Subject: A small floor scrubber robot for our dealers

We make professional cleaning machines and sell them through dealers. They ask for a compact commercial floor scrubber robot for shops, clinics and hotels. It should sweep, scrub, and pick up dust and dirty water in one pass, on its own. We plan 2,000 a year.

It has to pass 600 mm gaps between furniture, so at most 560 mm wide, 700 long and 700 high. Empty, it may weigh 70 kg. It should scrub at least 270 mm wide and sweep 440. It carries 8 litres of clean water, 6 of dirty water and at least 1.5 of dry dirt. We want 0.7 m/s, 1.5 hours of work on a charge, and ramps of 7 degrees with full tanks.

It works indoors at 5 to 40 °C, on hard floors, with mild detergent. It must stop before stairs. Without power it must hold on a ramp, yet one person must be able to free it and push it away. It has to meet IEC 63327 and IEC 60335-2-72.

It must fit our dock. On the robot's rear centre line, above the floor, the dock expects two contacts at 232 mm, 30 apart; a 16 mm drain spigot at 270; a view of its beacon at 338; and a 15 mm fill socket at 392. The dock charges our 25.6 V battery system at 29.5 V and up to 20 A.

Cleaning staff empty and rinse the machine without tools, and sometimes fill it from a jug, so spilt water must stay off the electronics. Dealers change worn parts and the battery with hand tools.

We have the usual shop for this trade: machining, welding, sheet metal, coating and assembly. Regular suppliers do castings, forgings, plastics of every kind, profiles, rubber, springs, tube work and electronics.

---

**1. What a ramp and a full shift ask**

The net mass is set at 53.8 kg. With both tanks full that makes 68 kg.
- Ramp: 68 × 9.81 × sin 7° = 81 N, plus 13 N of rolling drag at 2%. On tyres of 85 mm radius that is 94 × 0.085 = 8 N m, or 4 N m a wheel.
- Shift: fans 9.8 A, brush 3.2, mops 4, side brushes 0.8, wheels up to 8, computer and small loads about 2. That is 28 A at most. A 46 Ah pack lasts 46 / 28 = 1.6 h even so.

**2. Five tools in a row under 700 mm**

Two side brushes sweep dirt inward, a bristle roller lifts it into a suction nozzle, two mop rollers scrub, and a squeegee collects the water. The side brushes turn 162 mm off centre with a radius of 83, so they sweep 2 × 245 = 490 mm. The rollers are 300 long.

A scrubbing disc is the usual alternative. The mop hood is 139 mm long. One 300 mm disc in its place would add 161 to the overall 592 and make 753, which is too long. Two 150 mm discs side by side would leave a strip between them.

**3. Wheels that keep their grip between castors**

Two driven wheels stand beside the tools, with one castor in front and two behind, so the robot turns on the spot. A single steered drive wheel in front loses: the side brushes leave 2 × (162 − 83) = 158 mm between them, and a 170 × 45 wheel needs a circle of 176 to steer.

Each wheel is a bought hub servo (7 N m rated, 12 peak, 90 rpm, which is 0.8 m/s). It has a spring-applied brake and a hand release, so no gearbox or separate brake is needed.

Rigid axles would hang in the air at the foot of a ramp. The front castor touches 229 mm ahead of the wheels and the rear ones 154 behind, so a 7° ramp lifts the chassis there by 229 × tan 7° × 154 / 383 = 11 mm. Trailing arms therefore move 15 down and 10 up. Each spring, at 3 N/mm and 42 mm of compression, gives about 130 N. With the wheel's own weight, each tyre carries about 167 N. Stronger springs would lift the rear castors when the tanks are empty; by estimate those castors then bear only 5 N. That is too little: springs 10% strong would take 26 × 229 / 383 = 16 N off them, and braking downhill takes more. The preload has to be worked out again, together with the grip.

The arm's pivot lies 65 ahead of the axle and only 45 above the floor. Braking thus takes 45/65 = 0.69 of its own force off the tyre; a pivot at axle height would take 1.3. On a 7° ramp the tyres need a friction coefficient of about 0.24, up or down.

**4. Pressing the mops without lifting the robot**

The wet deck floats on two 10 mm rods in 100 mm bearings. Its weight (about 44 N) and two springs (26 N), less the squeegee's springs (16 N), press the mops with about 55 N. At a friction of 0.6 they need 55 × 0.6 × 0.03 = 1.0 N m. The 100 W gearmotor gives the rollers 1.6 at 500 rpm. The gears turn the mops against each other, so their drag largely cancels.

A self-locking actuator with 25 mm of stroke lifts the deck 22 mm, as the first 3 take up its float. It must raise about 100 N and is rated for 300. The squeegee floats ±6 mm on its own rods and rolls on two small castors.

**5. Keeping dust dry and dirty water in**

One fan for both streams would draw damp air through the dust bag. So there are two 125 W fans: one behind the bag and filter, and a bypass type behind the waste tank, with a float valve ahead of it.

The battery lies low and the tanks stand above it. The other way round, the battery would cover the waste tank's mouth. Up here both tanks also drain by gravity if the dock fails. The waste tank's mouth is 194 × 96 mm clear, enough for a hand.

The waste tank must bear 15 kPa of suction, so it is rotomoulded with 6 mm walls; how far they creep inward at 40 °C is to be tested. The clean tank sees no suction; it is blow-moulded with 2.5 mm walls.

**6. Stairs, bumps and the stop button**

Two corner sensors under the brow see the floor about 490 mm ahead of the front castor. A stop is estimated at 310. The robot backs onto its dock, so cliff sensors must watch the floor behind it too; their place near the squeegee and a safe reversing speed have to be worked out. The bumper moves 6 mm and can turn, so a corner hit also trips a light barrier. From full speed the robot would still push on for about 300 mm, so its lidar and cameras must slow it before it reaches a person; the speed that keeps a touch harmless has to be worked out and tested. The stop button has two contacts, each in the coil circuit of its own motor relay; the computer stays on.

**7. A jug of water over live boards**

The deck under the lid has kerbs round its openings, 16 mm high over the boards and 6 elsewhere, and rubber collars round the tanks. Two scuppers lead spills down outside the side frames. Power cables run mostly along the right side and signals mostly along the left, with slack at the wheels and the wet deck. Suction hoses have 32 mm bore. The dock's drain line is of formed hoses, because its bends are tight.

**Making 2,000 a year**

- Base plate (4 mm steel), tray, frames and decks: laser-cut and bent. They need no tools of their own, and holes can move between batches.
- Covers: injection-moulded ABS, mostly 3 mm thick. Their crowned faces and screw bosses come out in one piece, each drawn in one direction with draft.
- Wheel arms, hoods, roller cores and drip bar: sawn aluminium profiles, since each keeps one section along its length.
- Cheeks, links and lug near the water: laser-cut stainless steel.
- Bearing carriers and roller doors: glass-filled PBT moulded round their bearings. PBT hardly swells when wet.
- Blades, flap and gaskets: cut on steel-rule dies.
- Bought: hub servos, motors, fans, pumps, valves, castors, battery, wheel driver, computer, sensors, hoses, brushes and hinges.

**Assembly, from the wheels up**

1. Fit the rear skirt to the base plate, then the front tray with castor, side motors and bumper.
2. Add pivot brackets, brush deck, arms, wheels and rear castors.
3. Add the lift and the wet deck with its squeegee.
4. Strap in the battery; mount the drain pump.
5. Raise side frames, bulkhead and tank deck with its fans.
6. Drop in tanks and bag box; clip the hoses.
7. Fit electronics, dock bracket, top, lid, button strip and covers; side brushes and side skirts last.

**Service**

- The left skirt pulls off by hand. The brush door has two thumb screws; one knob holds both mop doors. All three rollers come out on that side. The mops need the deck lifted and the left rear castor trailing, and then pass between tyre and castor with about 2 mm on each side.
- The battery slides out forward, once the covers are pulled off and the bulkhead and battery stop are unscrewed.

**Check against the brief**

- Size: met. 500 wide, 600 high, 592 long over the trailing squeegee castors.
- Mass: met at 53.8 kg; to be confirmed on the scale.
- Widths: met, 300 scrubbed and 490 swept.
- Clean water: missed on the dock. The tank holds 8.2 litres, but its level switch ends filling at about 7.6. The switch must sit higher, by 0.4 l / 4.6 dm² = 9 mm, and the shape of the tank's roof there has to be worked out. Whether the dock then fills the whole 8 litres, and whether the air left keeps water from slopping out, is to be tested.
- Dirty water: not yet shown. 222 × 207 × 137 mm up to the level switch, less pipes and corners, is about 6.0 litres, with nothing spare for moulding tolerance. This switch and the float valve must sit higher too, by an amount to be found on filled samples, and the tank's rounded edge, which starts at the switch's hole, must make room for that. Dry dirt: met, 2 litres.
- Speed: met, 0.8 m/s. Work on a charge: met with a new pack, 1.6 h at full load. A pack aged to 80% would give 1.3 h at that load, so the average draw has to be measured.
- Ramp: torque met, 4 of 7 N m. Grip on wet tiles is to be tested. At a ramp's crest the wheels would need 11 mm upward and have 10, so a castor lifts 2 to 3 mm for a moment; the window for the arm's stop pin must allow 2 mm more. At a ramp's foot the squeegee's castors, 86 mm behind the rear ones, must rise 86 × tan 7° = 11 mm, and its float is 6. At the crest the front mop, 89 mm ahead of the rear castors, must rise 294 × tan 7° × 89 / 383 = 8 mm, and its deck floats 3. Ramp edges must therefore be marked on the robot's map, and it must lift the wet deck before them. The lift takes 2.5 s, so at full speed it starts 2 m ahead. That leaves the castors 22 − 6 = 16 mm and the mop 22. The floor there stays unscrubbed, and both crossings are still to be tested.
- Stairs: ahead, to be tested; in reverse, missed until the floor behind is watched.
- Holding without power: to be tested; each brake must hold 81 × 0.085 / 2 = 3.4 N m. Freeing by hand: met, by a quarter turn on each hub behind the skirts.
- Dock: met for positions, 25.6 V battery and 20 A wiring. Its 29.5 V makes 3.69 V on each of eight cells, and 3.65 is the usual limit for LiFePO4: the pack's maker must confirm it, or another pack be chosen.
- Indoor duty at 5 to 40 °C, mild detergent, and both standards: to be tested.
- Spills: to be tested.
- Emptying and rinsing without tools: met. Dealer service with hand tools: met, though a battery change means taking off the bulkhead with its display.
- Tight spot: each tyre runs 2.9 mm from a pivot pin's head, and the right one 3.9 from the gear cover. 300 mm rollers inside a 500 mm body leave no more. The pin can slide out by 1 mm and the arm in by 0.6, which leaves 1.3 for tilt and tolerances. Unless a tolerance sum shows that to be enough, the pin needs a flatter head.

The model below has neither the higher level switches and float valve, nor the longer windows for the arms' stop pins, nor cliff sensors for the floor behind. All must be added, and the wheel springs' preload, the pack's charging voltage and the speeds for reversing and for a harmless touch settled, before the robot is released.

design.py (build123d, millimetres) builds the pieces and their assembly, and ends with product, the parts list, where each made piece names the folder of its shop programs. Its other words: bodies: what moves as one, the first standing still; joins: how the copies of a body hold; joints: a tree, each at 0 in the pose drawn; after: joints that move first; stops: copies that meet at the end of a range; couples: gears, screws, belts and cables; rolls: how it runs on the floor; springs: their two ends; order: each copy with the way it comes from, and how far; show: about six seconds of the product at work; along: threaded on before the wire is fixed; slings: cloth or cord fast to two bodies; carries: the load of its use; yearly: how many are made in a year; spec: the ratings, loads, sizes and flows of such a product; turn: leaves its place by turning; drives: what moves each axis; tools: tool points with their payload; harnesses: wires and cables with their ends, holds and runs, cut to length. Part 1 of 6:

FILE: design.py
"""Autonomous floor scrubber, 580 x 500 x 600. x runs rearward from the bumper, -y is its left side."""
from contextlib import contextmanager
from functools import cache
from math import acos, atan2, comb, copysign, cos, degrees, hypot, pi, radians, sin, sqrt, tan

from build123d import *


# ================================================================ sizes: the skin
WALL, SEAM, DRAFT, RIB_DRAFT = 3, 0.8, 1, 0.6
FRONT_CROWN, SIDE_CROWN, REAR_CROWN, FASCIA_CROWN, WIDEST_X = 1200, 2400, 1600, 800, 320
# rows: height, front x, rear x, half width, front and rear corner radius
SKIRT_ROWS = [(26, 9, 569, 241, 105, 99), (38, 0, 578, 250, 114, 108), (104, 0, 578, 250, 114, 108), (120, 7, 571, 243, 107, 101)]
BODY_ROWS = [(120, 8, 571, 243, 107, 100), (146, 11, 568, 240, 104, 96), (510, 20, 555, 227, 98, 88)]
SILL_ROWS = [*BODY_ROWS[:2], (155, 21, 560, 232, 99, 88)]
FASCIA_ROWS = [(110, 20, 560, 233, 100, 92), (200, 22, 558, 230, 100, 92), (290, 20, 555, 227, 100, 92),  # control rows of a flowing surface
               (370, 26, 552, 225, 98, 92), (440, 32, 549, 223, 98, 92), (505, 6, 547, 221, 126, 92)]
TOP_Z, TOP_SLOPE = 474, 2.3  # the rim's lower edge rises toward the rear; the next rows stand on it
TOP = Plane(Pos(0, 0, TOP_Z) * Rot(0, -TOP_SLOPE, 0))
BROW_ROWS = [(-40, 5, 559, 230, 125, 91), (13, 8, 558, 229, 124, 90), (30, 21, 553, 217, 114, 82)]
DOME_ROWS = [BROW_ROWS[-1], (43, 40, 549, 201, 103, 72), (55, 95, 541, 164, 74, 48), (55, 190, 531, 96, 42, 22)]  # control rows
SKIRT_Z, BODY_Z, GROOVE_Z, GROOVE_DEPTH = (26, 120), 121, (73, 77), 1
BUMPER_END, BUMPER_GAP, SKIRT_SEAM, REAR_SKIRT_Z = 110, 8, 500, 40
SILL_END, REAR_SEAM, FASCIA_FOOT = 114, 150, 125
KNEE, KNEE_R, SLANT, LIP_Y = (154, 147), 36, 20.7, 230  # the side panel's slanted front edge
POD_AT, POD_ANGLE, POD_LENGTH, POD_WIDTH, POD_HEIGHT = (437, 227, 393), 52, 136, 50, 23
POD_WINDOW, POD_SLOPE, POD_PANE, POD_BLEND = (96, 16), 40, 1, 4
BAR_ENDS, BAR_WIDTH, BAR_T = ((230, 233, 236), (310, 227, 450)), 12, 4  # light bar, on the floor of its recess
DISPLAY_HALF, DISPLAY_Z, LENS_T, BOND = 141, (208, 361), 2, 0.1
DEPTH_CAMERA_Z, COLOUR_CAMERA_Z, CORNER_Z, CORNER_FLOOR = 419, 455, 444, 18
DEPTH_CAMERA = (96, 30, 31)  # behind its dark pane
LID_END, LID_GAP, RIM_STEP, RIM_HIGH, RIM_LOW = 489, 3, (255, 284), 29, 12
TOP_DECK_Z, WELL = 480, (38, 540, 208, 100, 72)  # recessed deck under the lid
STOP_X, LIDAR_X, ISLAND_R, ISLAND_TOP, DISH_R, DISH_Z = 372, 473, 47, 57, 36, 528
PLINTH_Z, LIDAR_Z, CAP_Z, CAP_R, HEIGHT = 555, 535, 584, 45, 600
BUTTON_X, BUTTON_Y, BUTTON_PITCH, BUTTON_D = 522, 91.5, 24.5, 12
DOCK_HALF, DOCK_Z, CONTACT_Z, DRAIN_Z, RECEIVER_Z, FILL_Z = 38, (212, 375), 232, 270, 338, 392
VENTS, VENT_D, VENT_PITCH = [(85, 398, 76, 46), (92, 202, 90, 66)], 4.5, 8.5  # y, z, width, height of each field
REAR_SCREWS = [(y, z) for y in (-134, 134) for z in (160, 345, 462)]
REAR_PORT, REAR_PORT_D, PLUG_SEAT = (49, 210), 9, 564.2  # beside the dock plate's foot

# ================================================================ sizes: the frame
M3, M4, M5, M6, M8 = 3.4, 4.5, 5.5, 6.6, 9  # clearance holes
PILOT, SMALL_PILOT = 3.4, 2.3  # for 4.2 and 2.9 tapping screws
NUT3, NUT4 = 4.2, 5.4  # for M3 and M4 clinch nuts
BASE_Z, BASE_T, SHEET, PLATE = 138, 4, 2, 3
BASE_TOP = BASE_Z + BASE_T
TAB_Y, TAB_X, TAB_Z, SKIRT_STUDS, SKIRT_SCREW_Y = 228, 554, 100, [(196, 110), (236, 90), (452, 100)], (-128, -54, 54, 128)
BALL_GROMMET_D, BALL_STAND, BALL_THREAD = 11.5, 3.5, 9  # covers that pull off have ball studs, whose bosses stand this far from the sheet
TRAY_Z, TRAY_X, TRAY_HALF, TRAY_SCREWS = 70, (36, 143), 191, [(x, y) for x in (108, 124) for y in (-203, 203)]
FRAME_Y, FRAME_X, FLANGE = 207, (130, 470), 24
FRAME_FOOT_X, FRAME_TOP_X, FRAME_SCREW_Y = (145, 230, 447), (168, 295, 432), 191
PANEL_STUDS = [(252, 205), (300, 352), (340, 455), (430, 458), (455, 200), (455, 272)]
DECK_Z, DECK_SCREW_X, DECK_FRONT_SCREWS, DECK_SCREW_Z = 308, (225, 300, 450), [(-88, 376), (88, 376)], 295
DECK_TOP = DECK_Z + SHEET
BULKHEAD_X, BULKHEAD_HALF, BULKHEAD_TOP, BULKHEAD_FEET = 62, 143, 474, [(77, -150), (77, 150)]
FASCIA_STUDS, SILL_SCREWS, SILL_SCREW_Z = [(y, z) for y in (-124, 124) for z in (172, 412)], [(27, -95), (21, 0), (27, 95)], 133
BAY_X, BAY_Z, BAY_SCREWS = 470, (314, 474), [(456, 324), (456, 464)]  # electronics tray
UPRIGHT_X, UPRIGHT_Y, UPRIGHT_FOOT = 540, 152, (518, 132)
DOCK_SCREWS = [(y, z) for y in (-134, 134) for z in (242, 311)]
BATTERY_X, BATTERY_HALF, BATTERY_H, STRAP_X = (112, 287), 135, 158, (175, 225)
STRAP_SCREWS, BATTERY_STOP_SCREWS = [(x, y) for x in (186, 214) for y in (-150, 150)], [(98, -40), (98, 40)]
FOAM, FOAM_SQUEEZED = 4, 2.8
STRAP_Z = BASE_TOP + SHEET + BATTERY_H + FOAM_SQUEEZED

# ================================================================ sizes: running gear and tools
WHEEL_X, WHEEL_Y, WHEEL_R, WHEEL_W = 340, 200, 85, 45
AXLE_D, AXLE_FLAT, ARM_LENGTH, ARM_RISE, ARM_Y, ARM_W, ARM_TOP, PIN_D = 16, 6.5, 65, 40, 139, 56, 16, 10
PIVOT_X, PIVOT_Z = WHEEL_X - ARM_LENGTH, WHEEL_R - ARM_RISE  # low, so that braking takes little load off the tyre
STOP_ARM, STOP_ANGLE, ARM_RANGE = 32, 40, (-12.5, 9.3)
CLAMP_SCREWS, CLAMP_T = [(x, y) for x in (-13, 13) for y in (-18, 18)], 6
PIVOT_SCREWS, TOWER_SCREWS = [(-4, -14), (-4, 14)], [(42, -8), (42, 8)]
THROUGH_SCREWS = [(-x, y) for x, y in TOWER_SCREWS]  # through the tower's front foot and the base plate into the pivot bracket
TOWER_Z, SPRING_OD, SPRING_WIRE, SEAT_T = 162, 30, 2.8, 2
FRONT_CASTER, REAR_CASTER = (95, 0), (486, 204)  # a mop roller passes between the tyre and the trailing rear castor
LARGE_CASTER, SMALL_CASTER = (50, 20, 16, TRAY_Z), (40, 16, 8, 66)  # wheel, width, trail, height
CASTER_SCREWS = [(x, y) for x in (-25.5, 25.5) for y in (-14, 0)]
BUMPER_TRAVEL, BUMPER_YAW, SWITCH_Y, SWITCH_Z, RETURN_X, RETURN_Y = 6, 1.07, 108, 94, 19, 50
BUMPER_SCREWS = [(RETURN_X, RETURN_Y, SWITCH_Z), (RETURN_X, 100, 46), (33, 175, SWITCH_Z)]  # on each side
GLIDES, GLIDE_D, GLIDE_T, GLIDE_STACK = [(56, 0), (128, -160), (128, 160)], 8, 2, 7.3
GUIDE_D, BUSH_D, BUSH_EARS, LONG_BUSH, WASHER_T = 10, 16, 14, 36, 1.2
SIDE_BRUSH, SIDE_BRUSH_R, TUFTS, SIDE_PCD, SIDE_SHAFT_END = (85, 162), 83, 12, 28, 48
ROLLER_LENGTH, CORE_LENGTH, CORE_D, DOG, CHEEK_Y, CARRIER_D, CARRIER_EARS = 300, 288, 36, 12, 154, 27, 17.5
HOOD_HALF, NOTCH_D, DOOR_SCREWS = CHEEK_Y - PLATE, 56, [(-12, 33), (12, 33)]
BRUSH_X, BRUSH_R, BELT_CENTRES, BELT_PITCH, PULLEY_TEETH = 205, 35, 68.5, 3, (36, 18)  # HTD 3M, 219 long
BRUSH, BRUSH_MOTOR = (BRUSH_X, BRUSH_R), (BRUSH_X, BRUSH_R + BELT_CENTRES)
BRUSH_HOOD_X, BRUSH_HOOD_Z, DRY_Y, DRY_Z, DRY_X = (164, 248), 76, 85, 44, 313
BRUSH_PORTS = [(161, 46, 180), (178, 70.5, 135), (240.5, 69.5, 225), (250, 19, 0)]  # screw ports: x, z, way of the slit
GUARD_SCREWS, NOZZLE_Y = [(176, 92), (234, 92)], 60
LINK_PIVOT, LINK_STOP, LINK_RANGE = (308, 32), (65, 125), (-2.8, 5.6)  # the brush deck floats 5 down and 10 up
LINK_SCREWS, LINK_SPACER = [(118, 36), (118, 58)], 4
MOTOR_PCD, MOTOR_PILOT = 35, 22
MOP_X, MOP_R, MOP_HOOD_X, MOP_HOOD_Z = (405, 470), 30, (368, 507), (64, 68)
MODULE, GEAR_TEETH, PINION_TEETH, PINION_SHIFT, BACKLASH, GEAR_Z = 1.5, 24, 12, 0.3, 0.15, (7, 15)
MOP_MID, MESH = sum(MOP_X) / 2, MODULE * GEAR_TEETH
IDLER_Z = MOP_R + sqrt(MESH ** 2 - (MOP_X[1] - MOP_MID - MESH / 2) ** 2)
MOPS, IDLERS = [(x, MOP_R) for x in MOP_X], [(MOP_MID - MESH / 2, IDLER_Z), (MOP_MID + MESH / 2, IDLER_Z)]
MOP_MOTOR = (IDLERS[0][0], IDLER_Z + MODULE * ((GEAR_TEETH + PINION_TEETH) / 2 + PINION_SHIFT))
MOP_PORTS, SCRAPERS = [(374.5, 60.5, -45), (500.5, 60.5, 225)], [(379, 50), (496, 50)]
DRIP_FOOT, DRIP_Z, DRIP_INLET, DRIP_SCREWS, KNOB_Z = 42, 48, (MOP_MID, -130), [(MOP_MID, -85), (MOP_MID, 85)], 57.5
COVER_SCREWS = [(390, 85), (501, 32)]
LIFT, DECK_FLOAT, LIFT_X, LIFT_EYE_Z, LUG_SCREWS = 25, 3, 450, 88, [(429, -6), (429, 6)]
LIFT_GUIDE, SLIDER_D, SLIDER_LENGTH, SLIDER_FLANGE, SLIDER_PCD = (452, 110), 19, 100, 6, 29
PRESS_AT = (488, 48)  # here the deck's springs balance the squeegee's, and the load falls between the two mops
SQUEEGEE_X, SQUEEGEE_R, SQUEEGEE_ANGLE, SQUEEGEE_Z, CHANNEL_HALF, BLADE_T = 543, 1200, 9.1, (14, 29), 11, 3
SQUEEGEE_AXIS, BLADE_SCREWS, BLADE_SCREW_Z = (SQUEEGEE_X - SQUEEGEE_R, 0), (-8.25, -4.95, -1.65, 1.65, 4.95, 8.25), 21.5
TAIL_WHEEL, TAIL_WHEEL_R, TAIL_AXLE_Z, TAIL_TRAIL = (574, 164), 12, 13, 6  # they touch down once the springs have bent the blades by 1
FLOAT, FLOAT_AT, FLOAT_SCREW_X = 6, (537, 84), (462, 488)

# ================================================================ sizes: water, air and electrics
HOSE, DUMP, DRAIN, SPOUT, FEED, SPIGOT = 32, 20, 16, 12, 6, 18  # hose bores, and the length of a spigot
TANK_Z, TANK_R, TANK_EDGE, NECK_D, CLEAN_WALL, WASTE_WALL = 315, 28, 10, 110, 2.5, 6  # the waste tank bears the fan's 15 kPa
CLEAN_TOP, CLEAN_NECK_TOP, WASTE_TOP, NECK_TOP = 497, 514, 476, 503
TANK_PLAY, DECK_PLAY = 2, 3  # round a tank, in its cradle and in the top deck
CLEAN_TANK = (88, 226), (-180, 180), (157, 0), CLEAN_TOP, CLEAN_NECK_TOP  # x, y, neck, top, top of the neck
WASTE_TANK = (229, 463), (-181, 40), (346, -112), WASTE_TOP, NECK_TOP
MOUTH, MOUTH_R = ((243, 449), (-166, -58), WASTE_TANK[2]), 20  # a hand reaches every corner through it
WET_INLET, DRAIN_AT, FEED_AT, FILL_AT = (368, -128), (432, -148), (150, -154), (49, 450)
DUMP_AT, DUMP_PASS, BLEED_AT, BLEED_PASS = (262, -150), (242, -165), (150, 154), (163, 164)  # by these the waste and the clean tank are drained by hand
SHANK_D, TANK_HOLE, SEAL_LIP, SEAL_LENGTH = 14, 18, 1, 10  # fittings and level switches are pushed into top-hat grommets
LOW_LEVEL, FULL_AT, HIGH_LEVEL = (49, 352), (198, 78), (WASTE_TANK[2][0], 458)
WET_PORT, DRY_PORT, PORT_D, PORT_GASKET_D, PORT_GROMMET_D = (421, -84), (421, 84), 28, 51, 38
FAN_TOP, FAN_PCD, EXHAUST_ANGLE, EXHAUST_OFFSET, EXHAUST_DROP, EXHAUST_RUN = 306.3, 70, 125, 22, 21, 118
BAG_X, BAG_Y, BAG_TOP, THIN = (261, 464), (56, 179), 493, 2.5
BAG_SCREWS, CRADLE_SCREWS = [(277, 163), (277, 72), (415, 163)], [(125, -110), (125, 110), (300, -140)]
DRAIN_PUMP, PUMP_PORTS, PUMP_H, DRAIN_VALVE, VALVE_HALF = (488, -141), 19, 48, (-61, DRAIN_Z), 20
BOARD_T, STANDOFF = 1.6, 8
POWER_BOARD, CONTROL_BOARD, BUTTON_BOARD = (150, 110), (156, 136), (30, 70)
POWER_AT, CONTROL_AT, BUTTON_BOARD_Z, BUTTON_OFFSET = (92, 378), (-94, 392), 534, 5


# ================================================================ features
ADD, CUT, KEEP = Mode.ADD, Mode.SUBTRACT, Mode.INTERSECT
X, Y, Z = Vector(1, 0, 0), Vector(0, 1, 0), Vector(0, 0, 1)
SIDES, FAR = (-1, 1), 700


def level(z):
    """Sketch plane with x, y; extrudes up."""
    return Plane.XY.offset(z)


def across(x):
    """Sketch plane with y, z; extrudes rearward."""
    return Plane.YZ.offset(x)


def along(y):
    """Sketch plane with x, z; extrudes toward -y."""
    return Plane.XZ.offset(-y)


def polar(radius, angle, centre=(0, 0)):
    return centre[0] + radius * cos(radians(angle)), centre[1] + radius * sin(radians(angle))


def span(middle, size):
    return middle - size / 2, middle + size / 2


def figure(points, r=0):
    """Sketch of a polygon; a third number in a point is that corner's own radius."""
    with BuildSketch(mode=Mode.PRIVATE) as s:
        area = sum(a[0] * b[1] - a[1] * b[0] for a, b in zip(points, [*points[1:], points[0]]))
        Polygon(*[p[:2] for p in (points if area > 0 else points[::-1])], align=None)
        for p in points:
            if radius := p[2] if len(p) > 2 else r:
                fillet(s.vertices().sort_by_distance((p[0], p[1], 0))[0], radius)
    return s.sketch.face()


def oblong(u, v, r=0, grow=0):
    """Sketch of a rectangle between two ranges."""
    (u0, u1), (v0, v1) = sorted(u), sorted(v)
    return figure([(u0 - grow, v0 - grow), (u1 + grow, v0 - grow), (u1 + grow, v1 + grow), (u0 - grow, v1 + grow)], r and r + grow)


def hull(circles, grow=0):
    """Sketch of a band round circles (u, v, radius), given anticlockwise."""
    runs = []
    for (u0, v0, r0), (u1, v1, r1) in zip(circles, [*circles[1:], circles[0]]):
        out = degrees(atan2(v1 - v0, u1 - u0) - acos((r0 - r1) / hypot(u1 - u0, v1 - v0)))
        runs.append((polar(r0 + grow, out, (u0, v0)), polar(r1 + grow, out, (u1, v1)), out))
    edges = []
    for before, after, (u, v, r) in zip([runs[-1], *runs], runs, circles):
        edges += [Edge.make_three_point_arc(before[1], polar(r + grow, before[2] + (after[2] - before[2]) % 360 / 2, (u, v)), after[0]), Edge.make_line(*after[:2])]
    return Face(Wire(edges))


def prism(plane, sketch, depth, mode=ADD):
    extrude(plane * sketch, amount=depth, dir=plane.z_dir, mode=mode)


def tapered(plane, sketch, depth, draft=DRAFT, grow=0, mode=ADD):
    """Drafted extrusion of sketch(grow), which narrows away from the plane."""
    loft([plane * sketch(grow), plane.offset(depth) * sketch(grow - abs(depth) * tan(radians(draft)))], ruled=True, mode=mode)


def block(x, y, z, r=0, mode=ADD):
    prism(level(min(z)), oblong(x, y, r), abs(z[1] - z[0]), mode)


def rod(at, way, d, length, mode=ADD, draft=0):
    """A round boss or bore from a point; with draft it widens along its way."""
    plane, far = Plane(origin=at, z_dir=way), d / 2 + length * tan(radians(draft))
    add(Solid.make_cone(d / 2, far, length, plane) if draft else Solid.make_cylinder(d / 2, length, plane), mode=mode)


def holes(plane, points, d, depth):
    """A pattern of holes from a plane; a negative depth goes behind it."""
    way = plane.z_dir * copysign(1, depth)
    add([Solid.make_cylinder(d / 2, abs(depth), Plane(origin=plane.from_local_coords(tuple(p)), z_dir=way)) for p in points], mode=CUT)


def turned(profile, at=(0, 0, 0), way=Z, mode=ADD):
    """Revolves a profile of (radius, height) about an axis."""
    seat = Plane(origin=at, z_dir=way)
    revolve(seat.location * (Plane.XZ * figure(profile)), Axis(at, way), mode=mode)


def fold(plane, path, t, width):
    """Bent strip: the sheet lies left of the path, and each bend has an inside radius of one thickness."""
    ways = [(Vector(b) - Vector(a)).normalized() for a, b in zip(path, path[1:])]
    near, far = [], []
    for p, a, b in zip(path, [ways[0], *ways], [*ways, ways[-1]]):
        q, turn = Vector(p) + Z.cross(a + b) * (t / (1 + a.dot(b))), a.cross(b).Z
        near.append((*p, 0 if abs(turn) < 1e-6 else 2 * t if turn > 0 else t))
        far.append((q.X, q.Y, 0 if abs(turn) < 1e-6 else t if turn > 0 else 2 * t))
    prism(plane, figure(near + far[::-1]), width)


# ================================================================ the skin's bodies
def plan(x0, x1, half, front_r, rear_r, crown=FRONT_CROWN):
    """The outline from above: four crowned sides and four corner arcs."""
    side = Vector(WIDEST_X, half - SIDE_CROWN)

    def corner(end, radius, r, way):
        a, b, gap = radius - r, SIDE_CROWN - r, side - end
        reach = (a * a - b * b + gap.length ** 2) / (2 * gap.length)
        centre = end + gap.normalized() * reach + Z.cross(gap).normalized() * (way * sqrt(a * a - reach * reach))
        to_end, to_side = (centre - end).normalized(), (centre - side).normalized()
        return [centre + w * r for w in (to_end, (to_end + to_side).normalized(), to_side)]

    front, rear = corner(Vector(x0 + crown, 0), crown, front_r, -1), corner(Vector(x1 - REAR_CROWN, 0), REAR_CROWN, rear_r, 1)
    right = [*front, Vector(WIDEST_X, half), *rear[::-1]]
    ring = [*right, Vector(x1, 0), *[Vector(p.X, -p.Y) for p in right[::-1]], Vector(x0, 0), right[0]]
    return Face(Wire([Edge.make_three_point_arc(*ring[k:k + 3]) for k in range(0, 16, 2)]))


def flowing(rows, steps=8):
    """Rows at even steps on the Bezier curve of the given control rows."""
    n = len(rows) - 1
    return [tuple(sum(comb(n, i) * (k / steps) ** i * (1 - k / steps) ** (n - i) * v for i, v in enumerate(column)) for column in zip(*rows)) for k in range(steps + 1)]


def sunk(rows, depth):
    """The rows of the surface that lies depth under the given one."""
    ways = [Vector(b[3] - a[3], b[0] - a[0]).normalized() for a, b in zip(rows, rows[1:])]
    moves = [Z.cross(a + b) * (depth / (1 + a.dot(b))) for a, b in zip([ways[0], *ways], [*ways, ways[-1]])]
    return [(z + m.Y, x0 - m.X, x1 + m.X, half + m.X, rf + m.X, rr + m.X) for (z, x0, x1, half, rf, rr), m in zip(rows, moves)]


def carried(rows, past):
    """The same rows, carried on beyond both ends."""
    onward = lambda a, b: tuple(u + (u - v) * past / abs(a[0] - b[0]) for u, v in zip(a, b))
    return [onward(rows[0], rows[1]), *rows[1:-1], onward(rows[-1], rows[-2])]


def lofted(rows, ruled=True, base=Plane.XY, crown=FRONT_CROWN):
    with BuildPart(mode=Mode.PRIVATE) as p:
        loft([base.offset(row[0]) * plan(*row[1:], crown) for row in rows], ruled=ruled)
    return p.part


@cache
def skirt_body(depth=0):
    foot, low, high, top = carried(sunk(SKIRT_ROWS, depth), 3 + depth)
    with BuildPart(mode=Mode.PRIVATE) as p:
        prism(level(low[0]), plan(*low[1:]), high[0] - low[0])
        add([lofted([foot, low]), lofted([high, top])])
    return p.part


@cache
def main_body(depth=0):
    return lofted(carried(sunk(BODY_ROWS, depth), 25 + depth))


@cache
def sill_body(depth=0):
    return lofted(carried(sunk(SILL_ROWS, depth), 3 + depth))


@cache
def fascia_body(depth=0):
    return lofted(sunk(flowing(FASCIA_ROWS), depth), ruled=False, crown=FASCIA_CROWN)


@cache
def top_body(depth=0):
    rows = sunk(BROW_ROWS[:-1] + flowing(DOME_ROWS), depth)
    with BuildPart(mode=Mode.PRIVATE) as p:
        add(lofted(rows[:len(BROW_ROWS)], base=TOP))
        add(lofted(rows[len(BROW_ROWS) - 1:], ruled=False, base=TOP))
    return p.part


# ================================================================ covers
def bosses(tips, way, body, hole=PILOT, d=8):
    """Screw bosses from their tips along way to the wall of body(depth), cored down to the wall."""
    for tip in tips:
        reach = min((hit - Vector(tip)).dot(way) for hit, _ in body(WALL).find_intersection_points(Axis(tip, way)) if (hit - Vector(tip)).dot(way) > 0)
        stem = Solid.make_cone(d / 2, d / 2 + (reach + 5) * tan(radians(RIB_DRAFT)), reach + 5, Plane(origin=tip, z_dir=way))
        add(stem & body(WALL - 1))
        rod(tip, way, hole, reach - 0.8, CUT, -RIB_DRAFT)


def band(near, far, z):
    """Sketch of a band of the skin whose edges have draft: it has its full height at far, the mould's parting."""
    lean = abs(far - near) * tan(radians(RIB_DRAFT))
    return figure([(near, z[0] + lean), (far, z[0]), (far, z[1]), (near, z[1] - lean)])


@cache
def skirt_shell():
    return skirt_body() - skirt_body(WALL)


def groove(x, y):
    add(Solid.make_box(x[1] - x[0], y[1] - y[0], GROOVE_Z[1] - GROOVE_Z[0], Plane((x[0], y[0], GROOVE_Z[0]))) - skirt_body(GROOVE_DEPTH), mode=CUT)


def chin(depth=0):
    """Fills the middle of the bumper's lower chamfer, flush with its face."""
    with BuildPart(mode=Mode.PRIVATE) as p:
        tapered(across(0.2 + depth), lambda g: oblong((-16, 16), (SKIRT_Z[0] + 1.5, 43), 0, g), 12 + 4 * depth, -DRAFT, -depth)
    return p.part


def make_bumper():
    with BuildPart() as p:
        add(skirt_body())
        prism(along(FAR), band(-1, BUMPER_END, SKIRT_Z), 2 * FAR, KEEP)
        groove((-5, BUMPER_END - 9), (-FAR, FAR))
        add(chin())
        add([skirt_body(WALL), chin(THIN)], mode=CUT)
        bosses([(x, s * y, z) for x, y, z in BUMPER_SCREWS for s in SIDES], -X, skirt_body)
        for s in SIDES:  # stop ribs, and flags for the light barriers
            tapered(across(2), lambda g: oblong(span(s * 25, 2.4), span(SWITCH_Z - 3, 20), 0, g), TRAY_X[0] - BUMPER_TRAVEL - 2, RIB_DRAFT)
            tapered(across(7), lambda g: oblong(span(s * SWITCH_Y, 2.2), span(SWITCH_Z, 12), 0, g), 16, RIB_DRAFT)
    return p.part


@cache
def make_right_skirt():
    start, end = BUMPER_END + BUMPER_GAP, SKIRT_SEAM - SEAM
    with BuildPart() as p:
        add(skirt_shell())
        prism(across(start), band(251, 215, SKIRT_Z), end - start, KEEP)
        prism(along(FAR), oblong((end - 22, end + 30), (0, REAR_SKIRT_Z + 4), 16), FAR, CUT)  # arch over the squeegee's tip
        groove((start + 8, end - 12), (0, FAR))
        bosses([(x, TAB_Y + BALL_STAND, z) for x, z in SKIRT_STUDS], Y, skirt_body)
    return p.part


def mirrored(piece):
    with BuildPart() as p:
        add(piece.mirror(Plane.XZ))
    return p.part


def make_left_skirt():
    return mirrored(make_right_skirt())


def make_rear_skirt():
    with BuildPart() as p:
        add(skirt_shell())
        prism(along(FAR), band(579, SKIRT_SEAM, (REAR_SKIRT_Z, SKIRT_Z[1])), FAR, KEEP)
        groove((SKIRT_SEAM + 12, FAR), (-FAR, FAR))
        tapered(across(580), lambda g: oblong(span(TAIL_WHEEL[1], 34), (0, 69), 8, g), -40, mode=CUT)  # the squeegee's ear rises into this notch
        mirror(about=Plane.XZ)
        bosses([(TAB_X, y, TAB_Z) for y in SKIRT_SCREW_Y], X, skirt_body)
    return p.part


def make_sill():
    with BuildPart() as p:
        add(sill_body())
        add(sill_body(WALL), mode=CUT)
        prism(along(FAR), band(0, SILL_END - SEAM, (BODY_Z, 170)), 2 * FAR, KEEP)
        add(fascia_body(-0.4), mode=CUT)
        bosses([(x, y, SILL_SCREW_Z) for x, y in SILL_SCREWS], -X, sill_body, SMALL_PILOT, 6)
    return p.part


def opening(grow):
    """Sketch of the fascia's opening in the flank."""
    x = lambda z: KNEE[0] + (z - KNEE[1]) * tan(radians(SLANT)) + grow / cos(radians(SLANT))
    low = KNEE[1] - grow
    return figure([(-50, low), (x(low), low, KNEE_R + grow), (x(560), 560), (-50, 560)])


def pod_plane(side=1):
    """The pod's base: x along it, falling toward the rear, z outward."""
    return Plane(origin=(POD_AT[0], side * POD_AT[1], POD_AT[2]), x_dir=(cos(radians(POD_ANGLE)), 0, -sin(radians(POD_ANGLE))), z_dir=Y * side)


def pod_face(side=1):
    """The middle of the pod's window face, which looks forward, down and out."""
    rise = POD_HEIGHT / 2
    return Plane(pod_plane(side).location * Pos(0, side * (POD_WIDTH / 2 - rise / tan(radians(POD_SLOPE))), rise) * Rot(-side * POD_SLOPE, 0, 0))


def pod(depth):
    def outline(h):
        ends, lean = POD_LENGTH / 2 - h / 2 - 1.1 * depth, tan(radians(POD_SLOPE))
        return oblong((-ends, ends), (-POD_WIDTH / 2 + h / 2 + 1.1 * depth, POD_WIDTH / 2 - h / lean - depth * hypot(1, 1 / lean)), 9 - h / 5 - 0.8 * depth)

    with BuildPart(mode=Mode.PRIVATE) as p:
        loft([pod_plane().offset(h) * outline(h) for h in (-8 - depth, POD_HEIGHT - depth)], ruled=True)
        fillet(p.faces().sort_by(Axis.Y)[-1].edges(), 4.2 - depth)
    return p.part


def bar_plane(side=1):
    """The floor of the light bar's recess: x along the bar, z outward."""
    low, high = [Vector(x, side * y, z) for x, y, z in BAR_ENDS]
    run = (high - low).normalized()
    return Plane(origin=(low + high) / 2, x_dir=run, z_dir=Y * side - run * run.dot(Y * side))


def bar_outline(grow=0):
    half = (Vector(BAR_ENDS[1]) - Vector(BAR_ENDS[0])).length / 2
    return hull([(-half, 0, BAR_WIDTH / 2), (half, 0, BAR_WIDTH / 2)], grow)


def pane_outline(grow=0):
    return oblong(span(0, POD_WINDOW[0]), span(0, POD_WINDOW[1]), 6, grow)


@cache
def flank_body(depth=0):
    """The right flank with its pod, and the chamfer that falls to the fascia."""
    with BuildPart(mode=Mode.PRIVATE) as p:
        add(main_body(depth))
        add(pod(depth))
        fillet([edge for edge in p.edges(Select.LAST) if main_body(depth).shell().distance_to(edge @ 0.5) < 0.01 and (edge @ 0.5 - Vector(POD_AT)).length < POD_LENGTH], POD_BLEND + depth)
        loft([along(LIP_Y + step) * opening(step + depth * sqrt(2)) for step in (-22, 18)], ruled=True, mode=CUT)
    return p.part


def under_rim(x, gap=SEAM):
    return x, TOP_Z + x * tan(radians(TOP_SLOPE)) - gap


@cache
def make_right_panel():
    with BuildPart() as p:
        add(flank_body())
        add(flank_body(WALL), mode=CUT)
        add(fascia_body(-0.4), mode=CUT)
        lean = 110 * tan(radians(RIB_DRAFT))
        loft([along(y) * figure([(SILL_END, BODY_Z - SEAM + g), (FAR, BODY_Z - SEAM + g), under_rim(FAR, g + 0.2), (*under_rim(270, g + 0.2), 22), (150, 165), (SILL_END, 165)])
              for y, g in ((REAR_SEAM, 0), (REAR_SEAM + 110, lean))], ruled=True, mode=KEEP)
        tapered(bar_plane().offset(1.5), bar_outline, -3.5, 3, 2.4)
        tapered(bar_plane(), bar_outline, 8, -3, 0.2, CUT)
        prism(bar_plane().offset(1), bar_outline(-3), -6, CUT)  # slot for the LED strip
        loft([Pos(0, y, 0) * (pod_face().offset(-POD_PANE - BOND) * pane_outline(g)) for y, g in ((0, 1), (2.5, 1.1))], ruled=True, mode=CUT)
        loft([Pos(0, y, 0) * (pod_face().offset(-POD_PANE) * pane_outline(g)) for y, g in ((1, -1.8), (-3.5, -2))], ruled=True, mode=CUT)
        bosses([(x, FRAME_Y + BALL_STAND, z) for x, z in PANEL_STUDS], Y, main_body)
    return p.part


def make_left_panel():
    return mirrored(make_right_panel())


def make_light_bar():
    with BuildPart() as p:
        prism(level(0), bar_outline(), BAR_T)
    return p.part


def make_pod_window():
    with BuildPart() as p:
        prism(level(0), pane_outline(), POD_PANE)
    return p.part


def make_camera_window():
    with BuildPart() as p:
        prism(level(0), oblong(span(0, DEPTH_CAMERA[0]), span(0, DEPTH_CAMERA[1]), 10), POD_PANE)
    return p.part


def display_outline(grow=0):
    half, low, high = DISPLAY_HALF + grow, DISPLAY_Z[0] - grow, DISPLAY_Z[1] + grow
    return figure([(4 - half, low, 14 + grow), (half - 4, low, 14 + grow), (half, high, 7 + grow), (-half, high, 7 + grow)])


def corner_plane(side=1):
    """The outer face of the bulkhead's 45 degree wing: x runs outboard along it, z outward."""
    return Plane(origin=(BULKHEAD_X, side * BULKHEAD_HALF, CORNER_Z), x_dir=(1, side, 0), z_dir=(-1, side, 0))


def corner_window(side):
    return figure([(side * y, CORNER_Z + z) for y, z in ((158, -12.5), (190, -12.5), (187, 12), (163.5, 12))], 1.5)


def corner_pocket(depth):
    outline = lambda g: hull([(157, CORNER_Z - 10, 4), (195, CORNER_Z - 10, 4), (190, CORNER_Z + 10, 4), (167, CORNER_Z + 10, 4)], g)
    with BuildPart(mode=Mode.PRIVATE) as p:
        tapered(across(20), outline, 90, DRAFT, depth + 0.8)
        prism(corner_plane().offset(CORNER_FLOOR - depth), oblong((-99, 199), (-99, 99)), 99, KEEP)
    return p.part


@cache
def face_body(depth=0):
    """The fascia with its two corner pockets."""
    return fascia_body(depth) - corner_pocket(depth) - corner_pocket(depth).mirror(Plane.XZ)


def window(grow, outer, inner):
    """The layer of the fascia between two depths, within the display's outline."""
    with BuildPart(mode=Mode.PRIVATE) as p:
        prism(across(0), display_outline(grow), 60)
        if outer is not None:
            add(fascia_body(outer), mode=KEEP)
        add(fascia_body(inner), mode=CUT)
    return p.part


def make_fascia():
    with BuildPart() as p:
        add(face_body())
        add(face_body(WALL), mode=CUT)
        prism(along(FAR), figure([(0, FASCIA_FOOT), (27, FASCIA_FOOT), (160, FASCIA_FOOT + 2), under_rim(298), under_rim(0)]), 2 * FAR, KEEP)
        add(window(2.5, WALL - 1, WALL + 1.4))  # ledge for the lens
        add(window(0.3, None, LENS_T + BOND), mode=CUT)
        prism(across(0), display_outline(-5), 60, CUT)
        prism(across(0), oblong((-45, 45), span(DEPTH_CAMERA_Z, 26), 9), 45, CUT)
        loft([across(x) * oblong((-45, 45), (DEPTH_CAMERA_Z - 13 - drop, DEPTH_CAMERA_Z + 11), 9, g) for x, drop, g in ((18, 16, 4), (28.5, 0, -0.3))], ruled=True, mode=CUT)  # its sill falls away toward the floor
        holes(across(0), [(0, COLOUR_CAMERA_Z)], 14, 45)
        for s in SIDES:
            prism(across(45), corner_window(s), 45, CUT)
        bosses([(BULKHEAD_X - BALL_STAND, y, z) for y, z in FASCIA_STUDS], -X, fascia_body)
        for x, y in SILL_SCREWS:  # flat seats for the sill's screws
            turned([(0, 0), (4.5, 0), (4.2, WALL), (0, WALL)], (x, y, SILL_SCREW_Z), X)
            rod((x, y, SILL_SCREW_Z), -X, 7.5, 4, CUT, 3)
            rod((x - 2, y, SILL_SCREW_Z), X, M3, 9, CUT)
    return p.part


def make_display_lens():
    with BuildPart() as p:
        add(window(0, 0, LENS_T))
    return p.part


def vent_holes():
    spots = [((column + row % 2 / 2) * VENT_PITCH, row * VENT_PITCH * sin(radians(60))) for row in range(-5, 6) for column in range(-6, 7)]
    fields = [(s * (y + u), z + v) for y, z, w, h in VENTS for s in SIDES for u, v in spots if abs(2 * u / w) ** 3 + abs(2 * v / h) ** 3 < 1]
    return [at for at in fields if (Vector(at) - Vector(REAR_PORT)).length > REAR_PORT_D + 2]


def dock_outline(grow=0):
    return oblong((-DOCK_HALF, DOCK_HALF), DOCK_Z, 6, grow)


@cache
def back_body(depth=0):
    """The rear wall with its six screw wells."""
    with BuildPart(mode=Mode.PRIVATE) as p:
        add(main_body(depth))
        for y, z in REAR_SCREWS:
            rod((UPRIGHT_X + WALL - depth, y, z), X, 9 + 1.4 * depth, 35, CUT, DRAFT)
    return p.part


def make_rear_panel():
    with BuildPart() as p:
        add(back_body())
        add(back_body(WALL), mode=CUT)
        prism(along(REAR_SEAM - SEAM), band(575, 535, (BODY_Z - 0.4, under_rim(546)[1])), 2 * (REAR_SEAM - SEAM), KEEP)
        prism(across(540), dock_outline(0.4), 40, CUT)
        holes(across(540), [(0, FILL_Z)], 23, 40)
        holes(across(540), [REAR_PORT], REAR_PORT_D, 40)
        turned([(REAR_PORT_D / 2, 0), (7, 0), (7.2, 4), (REAR_PORT_D / 2, 4)], (PLUG_SEAT, *REAR_PORT), X, CUT)
        holes(across(540), vent_holes(), VENT_D, 40)
        holes(across(UPRIGHT_X), REAR_SCREWS, M4, WALL)
    return p.part


DOCK_PLATE_SCREWS = [(y, z) for y in (-28, 28) for z in (254, 362)]


def make_dock_plate():
    with BuildPart() as p:
        prism(across(545), dock_outline(), 40)
        add(main_body(), mode=KEEP)
        add(main_body(WALL), mode=CUT)
        prism(across(545), oblong((-27, 27), span(CONTACT_Z, 24), 5), 40, CUT)
        prism(across(545), oblong((-16, 16), span(RECEIVER_Z, 18), 4), 40, CUT)
        holes(across(545), [(0, DRAIN_Z)], 21, 40)
        bosses([(UPRIGHT_X + SHEET, y, z) for y, z in DOCK_PLATE_SCREWS], X, main_body)
    return p.part


def over_step(rise, mode):
    """All that lies above the stepped seam between rim and lid."""
    side = Plane(TOP.location * along(FAR).location)
    line = [(-50, RIM_HIGH + rise), (RIM_STEP[0] + rise / 3, RIM_HIGH + rise), (RIM_STEP[1] + rise / 3, RIM_LOW + rise), (FAR, RIM_LOW + rise)]
    prism(side, figure([*line, (FAR, 200), (-50, 200)]), 2 * FAR, mode)


SCUPPERS, SPOUT_END = [(365, s * 215) for s in SIDES], TOP_DECK_Z - 15  # spilt water leaves by hoses outside the side frames, through the wheel arches
KERB, BAY_KERB = 6, 16  # over the boards the kerbs stand higher than the rim's lowest edge


def well(depth):
    x0, x1, half, front_r, rear_r = WELL
    floor = TOP_DECK_Z + WALL - depth
    with BuildPart(mode=Mode.PRIVATE) as p:
        add(lofted([(z, x0 - g, x1 + g, half + g, front_r + g, rear_r + g) for z, g in ((floor, depth), (540, depth + 2))]))
        for x, y in SCUPPERS:
            rod((x, copysign(half + 1, y), floor), Z, 22 + 2 * depth * SHEET / WALL, 50, draft=DRAFT)
    return p.part


TOWERS, TOWER_TOP = [(x, s * y) for x, y in ((503, 135), (526, 45)) for s in SIDES], 525  # carry the button strip
ISLAND_SCREWS = [(316, 0), (482, -56), (482, 56)]
HINGE, HINGE_Y, HINGE_EARS, LEAF_Z, LEAF_SCREWS, LID_OPEN = (512, 531), 163, [(-6, -11.5), (-6, 11.5)], 526, (410, 470), 80
HINGE_SCREWS = [(HINGE[0] + x, s * HINGE_Y + y) for s in SIDES for x, y in HINGE_EARS]
MAGNET_AT, MAGNET, MAIN_SWITCH, SWITCH_SEAT, LEAF_T = (68, 0, 485), (10, 5), (481, 110), TOP_DECK_Z + WALL + KERB + 2, 4.5
REED_Y = -10  # the magnet's pole stands over one end of the reed


@cache
def rim_body(depth=0):
    with BuildPart(mode=Mode.PRIVATE) as p:
        add(lofted(carried(sunk(BROW_ROWS, depth), 1 + depth), base=TOP))
        over_step(-depth, CUT)
        add(well(depth), mode=CUT)
        for x, y in TOWERS:
            rod((x, y, TOWER_TOP - depth * SHEET / WALL), -Z, 19 - 1.6 * depth, 50, draft=1.5)
        tapered(level(SWITCH_SEAT - depth), lambda g: oblong(span(MAIN_SWITCH[0], 20), span(MAIN_SWITCH[1], 26), 3.5, g), -12, -DRAFT, -0.8 * depth)
    return p.part


@cache
def below_rim(rise=0):
    """All that lies under the rim's lower edge, outside its well."""
    with BuildPart(mode=Mode.PRIVATE) as p:
        prism(TOP.offset(rise), oblong((-FAR, FAR), (-FAR, FAR)), -150)
        add(lofted(sunk(BROW_ROWS[:2], 4.2), base=TOP), mode=CUT)
    return p.part


def bag_outline(grow=0):
    return oblong(BAG_X, BAG_Y, 16, grow)


def make_top_rim():
    deck, floor = level(TOP_DECK_Z - 1), level(TOP_DECK_Z + WALL)
    leadways = [((498, 524), span(s * BUTTON_Y, 30), BAY_KERB) for s in SIDES] + [((238, 266), (24, 53), KERB)]
    kerbed = [(lambda g: bag_outline(1 + g), KERB), (lambda g: hull([(STOP_X, 0, 24), (LIDAR_X + 18, 0, 24)], g), BAY_KERB),
              *[(lambda g, x=x, y=y: oblong(x, y, 5, g), high) for x, y, high in leadways]]
    with BuildPart() as p:
        add(rim_body())
        add(rim_body(WALL), mode=CUT)
        add(below_rim(), mode=CUT)
        for outline, high in kerbed:  # a kerb keeps spilt water out of each opening that has no collar
            tapered(floor, outline, high, grow=2.3)
            tapered(deck, outline, high + 5, -RIB_DRAFT, mode=CUT)
        for at in SCUPPERS:
            r = SPOUT / 2
            turned([(0, SPOUT_END), (r - 0.1, SPOUT_END), (r + 0.1, TOP_DECK_Z), (0, TOP_DECK_Z)], (*at, 0))
            turned([(0, SPOUT_END), (r - 1.3, SPOUT_END), (r - 1.5, TOP_DECK_Z + 0.3), (r - 1.3, TOP_DECK_Z + WALL), (0, TOP_DECK_Z + WALL)], (*at, 0), mode=CUT)
        prism(deck, mouth_outline(DECK_PLAY), 5, CUT)
        prism(deck, tank_outline(CLEAN_TANK, DECK_PLAY), 5, CUT)
        prism(level(SWITCH_SEAT), oblong(span(MAIN_SWITCH[0], 12.9), span(MAIN_SWITCH[1], 19.2)), -WALL, CUT)
        holes(floor, RIM_SCREWS + ISLAND_SCREWS, M4, -WALL)
        holes(level(TOWER_TOP), TOWERS, BALL_GROMMET_D, -SHEET)
        for x, y in HINGE_SCREWS:  # blind bosses
            rod((x, y, TOP_DECK_Z - 10), Z, 8, 10, draft=DRAFT)
            rod((x, y, TOP_DECK_Z + WALL), -Z, PILOT, 11, CUT, -RIB_DRAFT)
    return p.part


def island_outline(grow=0):
    return hull([(STOP_X, 0, ISLAND_R), (LIDAR_X, 0, ISLAND_R)], grow)


@cache
def top_shell():
    with BuildPart(mode=Mode.PRIVATE) as p:
        add(top_body())
        add(top_body(WALL), mode=CUT)
        over_step(1.2, KEEP)
        prism(level(TOP_DECK_Z), island_outline(1.2), 99, CUT)
    return p.part


def make_lid():
    with BuildPart() as p:
        add(top_shell())
        block((0, LID_END), (-FAR, FAR), (0, FAR), mode=KEEP)
        bosses([(x, s * HINGE_Y, LEAF_Z) for x in LEAF_SCREWS for s in SIDES], Z, top_body)
        bosses([MAGNET_AT], Z, top_body, MAGNET[0] - 1.2, 13)
        rod(MAGNET_AT, Z, MAGNET[0] + 0.2, MAGNET[1], CUT, -RIB_DRAFT)
    return p.part


def button_board_place(side):
    return Pos(BUTTON_X - BUTTON_OFFSET, side * BUTTON_Y, BUTTON_BOARD_Z)


BUTTON_BOARD_HOLES = [(-10, -22), (-10, 22)]


def make_button_strip():
    with BuildPart() as p:
        add(top_shell())
        block((LID_END + LID_GAP, FAR), (-FAR, FAR), (0, FAR), mode=KEEP)
        holes(level(530), [(BUTTON_X, s * BUTTON_Y + k * BUTTON_PITCH) for s in SIDES for k in (-1, 0, 1)], BUTTON_D + 0.8, 30)
        bosses([(x, y, TOWER_TOP + BALL_STAND) for x, y in TOWERS], Z, top_body)
        bosses([(button_board_place(s) * Pos(u, v, BOARD_T)).position for s in SIDES for u, v in BUTTON_BOARD_HOLES], Z, top_body, SMALL_PILOT, 6)
    return p.part


@cache
def island_body(depth=0):
    foot = TOP_DECK_Z + WALL - depth
    with BuildPart(mode=Mode.PRIVATE) as p:
        tapered(level(foot), island_outline, 80, DRAFT, 1.2 - depth)
        prism(TOP.offset(ISLAND_TOP - depth), oblong((0, FAR), (-99, 99)), 50, CUT)
        turned([(0, 540), (45.5 - depth, 540), (45 - depth, PLINTH_Z - depth, 3 - depth), (0, PLINTH_Z - depth)], (LIDAR_X, 0, 0))
        turned([(0, DISH_Z - depth), (23 + depth / 2, DISH_Z - depth), (DISH_R + 9 + depth / 2, 558 - depth), (0, 558 - depth)], (STOP_X, 0, 0), mode=CUT)
        rod((LIDAR_X, 0, LIDAR_Z - depth), Z, 65 + 2 * depth, 30, CUT, DRAFT)
    return p.part


LIDAR_SCREWS = [(x, y) for x in (-18, 18) for y in (-18, 18)]


def make_island():
    foot = TOP_DECK_Z + WALL
    with BuildPart() as p:
        add(island_body())
        for x, y in ISLAND_SCREWS:  # feet
            prism(level(foot), hull([(x, y, 6), (min(max(x, STOP_X - 30), LIDAR_X), y / 2, 6)]), THIN)
            rod((x, y, foot + 13), -Z, 8, 11, draft=DRAFT)
            rod((x, y, foot), Z, PILOT, 11, CUT, -RIB_DRAFT)
        add(island_body(THIN), mode=CUT)
        holes(level(DISH_Z), [(STOP_X, 0)], 22.3, -5)  # IEC 60947 22 mm operator
        holes(Plane((LIDAR_X, 0, LIDAR_Z)), LIDAR_SCREWS, M3, -5)
        holes(level(LIDAR_Z), [(LIDAR_X + 16, 0)], 22, -5)
    return p.part


def cap_dome(depth, foot):
    with BuildPart(mode=Mode.PRIVATE) as p:
        with BuildSketch(Plane.XZ):
            with BuildLine():
                Polyline((0, HEIGHT - depth), (0, foot), (CAP_R - depth + 0.1, foot), (CAP_R - depth, CAP_Z + 2))
                Spline((CAP_R - depth, CAP_Z + 2), (39 - depth * 0.5, CAP_Z + 9 - depth * 0.85), (22, HEIGHT - 2 - depth), (0, HEIGHT - depth), tangents=((-0.1, 1), (-1, 0)))
            make_face()
        revolve(axis=Axis.Z)
    return p.part


def make_lidar_cap():
    with BuildPart() as p:
        add(cap_dome(0, CAP_Z))
        add(cap_dome(THIN, CAP_Z - 1), mode=CUT)
        turned([(26.1, CAP_Z + 1), (27.8, CAP_Z + 1), (28, CAP_Z + 11.5), (25.9, CAP_Z + 11.5)])  # collar over the lidar's head
    return p.part


# ================================================================ frame
def handed(path, side):
    """A fold's path, drawn for +y, on either side."""
    return path if side > 0 else [(-u, v) for u, v in path[::-1]]


def both(points):
    return [(u, s * v) for u, v in points for s in SIDES]


def around(centre, points):
    return [(centre[0] + u, centre[1] + v) for u, v in points]


def circle_of(pcd, count=4, start=45):
    return [polar(pcd / 2, start + 360 * k / count) for k in range(count)]


def pair(half, angle=0):
    return [polar(half, angle), polar(-half, angle)]


ACTUATOR_SCREWS, PUMP_SCREWS, SENSOR_EARS = pair(25, 90), [(0, 43), (-8, -43)], 12
CLIFFS, SIDE_CLIFFS, CARPET_AT, PLUG_HOLE = both([(64, 64)]), both([(185, 198)]), (134, 62), 12
UPRIGHT_SCREWS = [UPRIGHT_FOOT, (UPRIGHT_FOOT[0] + 10, UPRIGHT_FOOT[1])]
RIM_SCREWS = both([*[(x, FRAME_SCREW_Y) for x in FRAME_TOP_X], UPRIGHT_FOOT])
FAN_SCREWS = [q for at in (WET_PORT, DRY_PORT) for q in around(at, circle_of(FAN_PCD, 3, EXHAUST_ANGLE))]
EXHAUST_FROM = polar(EXHAUST_OFFSET, EXHAUST_ANGLE + 90, WET_PORT)
EXHAUST_AT = polar(EXHAUST_RUN, EXHAUST_ANGLE, EXHAUST_FROM)
GROMMET_D, HUB_PASS, TRAY_PASS, MOTOR_PASS, FEED_PASS = 28, (WHEEL_X, 55), (313, -88), (378, 66), (431, -141)

BASE_PASSES, FILL_GROMMET_D = [*both([HUB_PASS]), TRAY_PASS, MOTOR_PASS, DUMP_PASS], 32


def ears(d):
    return d / 2 + 11


def make_base_plate():
    top = level(BASE_TOP)
    half = [(40, 130, 20), (62, 180, 20), (100, 213, 20), (130, 216), (WHEEL_X - 84, 216, 3), (WHEEL_X - 84, 172, 6), (WHEEL_X + 78, 172, 6), (WHEEL_X + 78, 216, 3),
            (517, 216, 8), (540, 176, 10), (540, 42, 3), (564, 30, 8)]
    with BuildPart() as p:
        prism(level(BASE_Z), figure(half + [(x, -y, *r) for x, y, *r in half[::-1]]), BASE_T)
        for s in SIDES:  # tabs for the skirts
            for x, z in SKIRT_STUDS:
                fold(across(x - 15), handed([(TAB_Y, z - 12), (TAB_Y, BASE_TOP), (210, BASE_TOP)], s), BASE_T, 30)
            fold(along(s * 93 + 47), [(TAB_X, TAB_Z - 12), (TAB_X, BASE_TOP), (530, BASE_TOP)], BASE_T, 94)
        holes(along(TAB_Y), SKIRT_STUDS, BALL_GROMMET_D, 2 * TAB_Y)
        holes(across(TAB_X), [(y, TAB_Z) for y in SKIRT_SCREW_Y], M4, -BASE_T)
        tapped = [(x, FRAME_SCREW_Y) for x in FRAME_FOOT_X] + around(LIFT_GUIDE, circle_of(SLIDER_PCD)) + around((PIVOT_X, ARM_Y), PIVOT_SCREWS)
        tapped += around((WHEEL_X, ARM_Y), TOWER_SCREWS) + around(REAR_CASTER, CASTER_SCREWS) + UPRIGHT_SCREWS + [(SQUEEGEE_X, ears(HOSE)), PRESS_AT]
        holes(top, both(tapped) + TRAY_SCREWS + STRAP_SCREWS + BATTERY_STOP_SCREWS + BULKHEAD_FEET + around((LIFT_X, 0), ACTUATOR_SCREWS), 4, -BASE_T)
        holes(top, around(DRAIN_PUMP, PUMP_SCREWS) + around(EXHAUST_AT, pair(ears(HOSE))), 4, -BASE_T)
        holes(top, [q for at in SIDE_CLIFFS for q in around(at, pair(SENSOR_EARS, 90))], 3, -BASE_T)
        for points, d in ((both([LIFT_GUIDE]), SLIDER_D + 0.4), ([(LIFT_X, 0)], 14), ([(DRY_X, DRY_Y)], HOSE + 8), ([(SQUEEGEE_X, 0), EXHAUST_AT], HOSE + 1),
                          (both([(WHEEL_X, ARM_Y)]), SPRING_OD + 10), (BASE_PASSES, GROMMET_D), ([FEED_PASS], 22), ([BLEED_PASS], FEED + 4), (both(around((WHEEL_X, ARM_Y), THROUGH_SCREWS)), M4)):
            holes(top, points, d, -BASE_T)
    return p.part


def make_front_tray():
    floor, lip, (front, back), edge = level(TRAY_Z), across(TRAY_X[0]), TRAY_X, TRAY_HALF - 3 * PLATE
    with BuildPart() as p:
        half = [(front + 3 * PLATE, 150, 10), (64, edge, 10), (back, edge)]
        prism(floor, figure(half + [(x, -y, *r) for x, y, *r in half[::-1]]), PLATE)
        for s in SIDES:
            fold(across(98), handed([(edge - 5, TRAY_Z), (TRAY_HALF, TRAY_Z), (TRAY_HALF, BASE_Z - PLATE), (212, BASE_Z - PLATE)], s), PLATE, back - 98)
        fold(along(128), [(front, SWITCH_Z + 14), (front, TRAY_Z), (front + 15, TRAY_Z)], PLATE, 256)
        fold(along(170), [(back - 5, TRAY_Z), (back + 3 * PLATE, TRAY_Z), (back + 3 * PLATE, TRAY_Z + 22)], PLATE, 340)  # carries the castor's load to the sides
        holes(level(BASE_Z), TRAY_SCREWS, M4, -PLATE)
        holes(floor, [FRONT_CASTER], M8, PLATE)
        holes(floor, GLIDES, 5, PLATE)
        holes(floor, [*CLIFFS, CARPET_AT], PLUG_HOLE, PLATE)
        for at in both([SIDE_BRUSH]):
            holes(floor, [at], 20.2, PLATE)
            holes(floor, around(at, circle_of(SIDE_PCD)), M3, PLATE)
        holes(floor, [q for at in (*CLIFFS, CARPET_AT) for q in around(at, pair(SENSOR_EARS, 90))], 3, PLATE)
        for s in SIDES:
            holes(lip, [(s * RETURN_Y, SWITCH_Z)], 5, PLATE)
            holes(lip, [(s * SWITCH_Y, SWITCH_Z)], PLUG_HOLE, PLATE)
            holes(lip, around((s * SWITCH_Y, SWITCH_Z), pair(SENSOR_EARS)), 3, PLATE)
    return p.part


CARRIER_Z = TRAY_Z - GLIDE_STACK + GLIDE_T


def make_bumper_carrier():
    """Floats between glide washers: the middle slot guides it, and the outer windows let it turn when a corner is hit."""
    floor, top, r = level(CARRIER_Z), CARRIER_Z + PLATE, GLIDE_D / 2
    front, wing = [x + 3 * PLATE for x, _, _ in BUMPER_SCREWS[1:]]
    with BuildPart() as p:
        half = [(front, 118, 4), (wing, 140, 10), (wing, 188, 2), (62, 188, 6), (62, 140, 8), (108, 140, 8), (108, 176, 8), (141, 176, 8), (141, 132, 10), (120, 112, 10),
                (49, 96, 10), (49, 14, 4), (69, 14, 6)]
        prism(floor, figure(half + [(x, -y, corner) for x, y, corner in half[::-1]]), PLATE)
        for x, y, z in BUMPER_SCREWS:
            tab = [(x, z + 9), (x, CARRIER_Z), (x + 12, CARRIER_Z)] if z > top else [(x + 12, top), (x, top), (x, z - 7)]
            for s in SIDES:
                fold(along(s * y + 10), tab, PLATE, 20)
                holes(across(x), [(s * y, z)], M4, PLATE)
        for x, y in GLIDES:
            prism(floor, oblong((x - r - BUMPER_TRAVEL, x + r), span(y, GLIDE_D + (6 if y else 0.4)), 2), PLATE, CUT)
    return p.part


CAMERA_FEET, CAMERA_BACK, CAMERA_SCREWS = [(-20, 37), (20, 37)], 16, pair(25)
DRIVER_AT, DRIVER_SCREWS = (190, 218), [(u, v) for u in (-38, 38) for v in (-52, 52)]
FEED_PUMP_AT, FEED_VALVE_AT, UNIT_SCREWS = (170, 210), (330, 245), pair(14)


def side_frame(units, *hatches):
    """The right side frame, with clearance holes for the given units' screws, and further windows."""
    web, (front, back), inner = along(FRAME_Y), FRAME_X, FRAME_Y - FLANGE
    arch, low, high = (WHEEL_X - 95, WHEEL_X + 96), BASE_TOP + 3 * SHEET, TOP_DECK_Z - 3 * SHEET
    with BuildPart() as p:
        prism(web, figure([(front, low), (arch[0], low), (arch[0], 200, 40), (arch[1], 200, 40), (arch[1], low), (back, low), (back, high), (front, high)]), SHEET)
        for x0, x1 in ((front, arch[0]), span(FRAME_FOOT_X[2], 22)):  # the rear foot ends before the castor's screws
            fold(across(x0), [(inner, BASE_TOP), (FRAME_Y, BASE_TOP), (FRAME_Y, low + 2)], SHEET, x1 - x0)
        fold(across(front), [(FRAME_Y, high - 2), (FRAME_Y, TOP_DECK_Z), (inner, TOP_DECK_Z)], SHEET, back - front)
        for x, z in (((155, 275), (335, 455)), ((305, 375), (375, 440)), *hatches):
            prism(web, oblong(x, z, 12), SHEET, CUT)
        holes(level(BASE_TOP), [(x, FRAME_SCREW_Y) for x in FRAME_FOOT_X], M4, SHEET)
        holes(level(TOP_DECK_Z), [(x, FRAME_SCREW_Y) for x in FRAME_TOP_X], NUT4, -SHEET)
        holes(level(TOP_DECK_Z), [(x, FRAME_SCREW_Y) for x in FRAME_FOOT_X], 9, -SHEET)  # for the driver
        holes(web, BAY_SCREWS + [(x, DECK_SCREW_Z) for x in DECK_SCREW_X] + units, M4, SHEET)
        holes(web, PANEL_STUDS, BALL_GROMMET_D, SHEET)
        holes(pod_plane(), CAMERA_FEET, NUT4, -30)
    return p.part


def make_right_frame():
    return side_frame(around(DRIVER_AT, DRIVER_SCREWS), ((322, WHEEL_X + 96), (140, 266)))  # lets a hand in to the hose clips


def make_left_frame():
    return mirrored(side_frame(around(FEED_PUMP_AT, UNIT_SCREWS) + around(FEED_VALVE_AT, UNIT_SCREWS)))


def make_tank_deck():
    top, front, side = level(DECK_TOP), BULKHEAD_X + SHEET, FRAME_Y - SHEET
    with BuildPart() as p:
        half = [(84, 50, 6), (front + 3 * SHEET, 50, 3), (front + 3 * SHEET, 120, 4), (128, 120, 10), (128, side - 3 * SHEET, 4), (BAY_X - 0.5, side - 3 * SHEET, 3)]
        prism(top, figure(half + [(x, -y, r) for x, y, r in half[::-1]]), -SHEET)
        for s in SIDES:
            for x0, x1 in ((136, 378), (418, 464)):  # the gap passes the frame's clinch nuts
                fold(across(x0), handed([(side, DECK_TOP - FLANGE), (side, DECK_TOP), (side - 10, DECK_TOP)], s), SHEET, x1 - x0)
            fold(along(s * 88 + 24), [(front, DECK_FRONT_SCREWS[0][1] + 8), (front, DECK_Z), (front + 10, DECK_Z)], SHEET, 48)
        holes(along(side), [(x, DECK_SCREW_Z) for x in DECK_SCREW_X], NUT4, 2 * side)
        holes(across(front), DECK_FRONT_SCREWS, NUT4, SHEET)
        holes(top, BAG_SCREWS + CRADLE_SCREWS, NUT4, -SHEET)
        for points, d in (([DRY_PORT], PORT_D), ([WET_PORT], PORT_GROMMET_D), ([WET_INLET], HOSE + 8), ([(DRY_X, DRY_Y)], HOSE + 2), ([DRAIN_AT], DRAIN + 8),
                          ([DUMP_AT], DUMP + 8), ([FEED_AT, BLEED_AT], 22), (FAN_SCREWS, M4)):
            holes(top, points, d, -SHEET)
    return p.part


DISPLAY_MID = sum(DISPLAY_Z) / 2
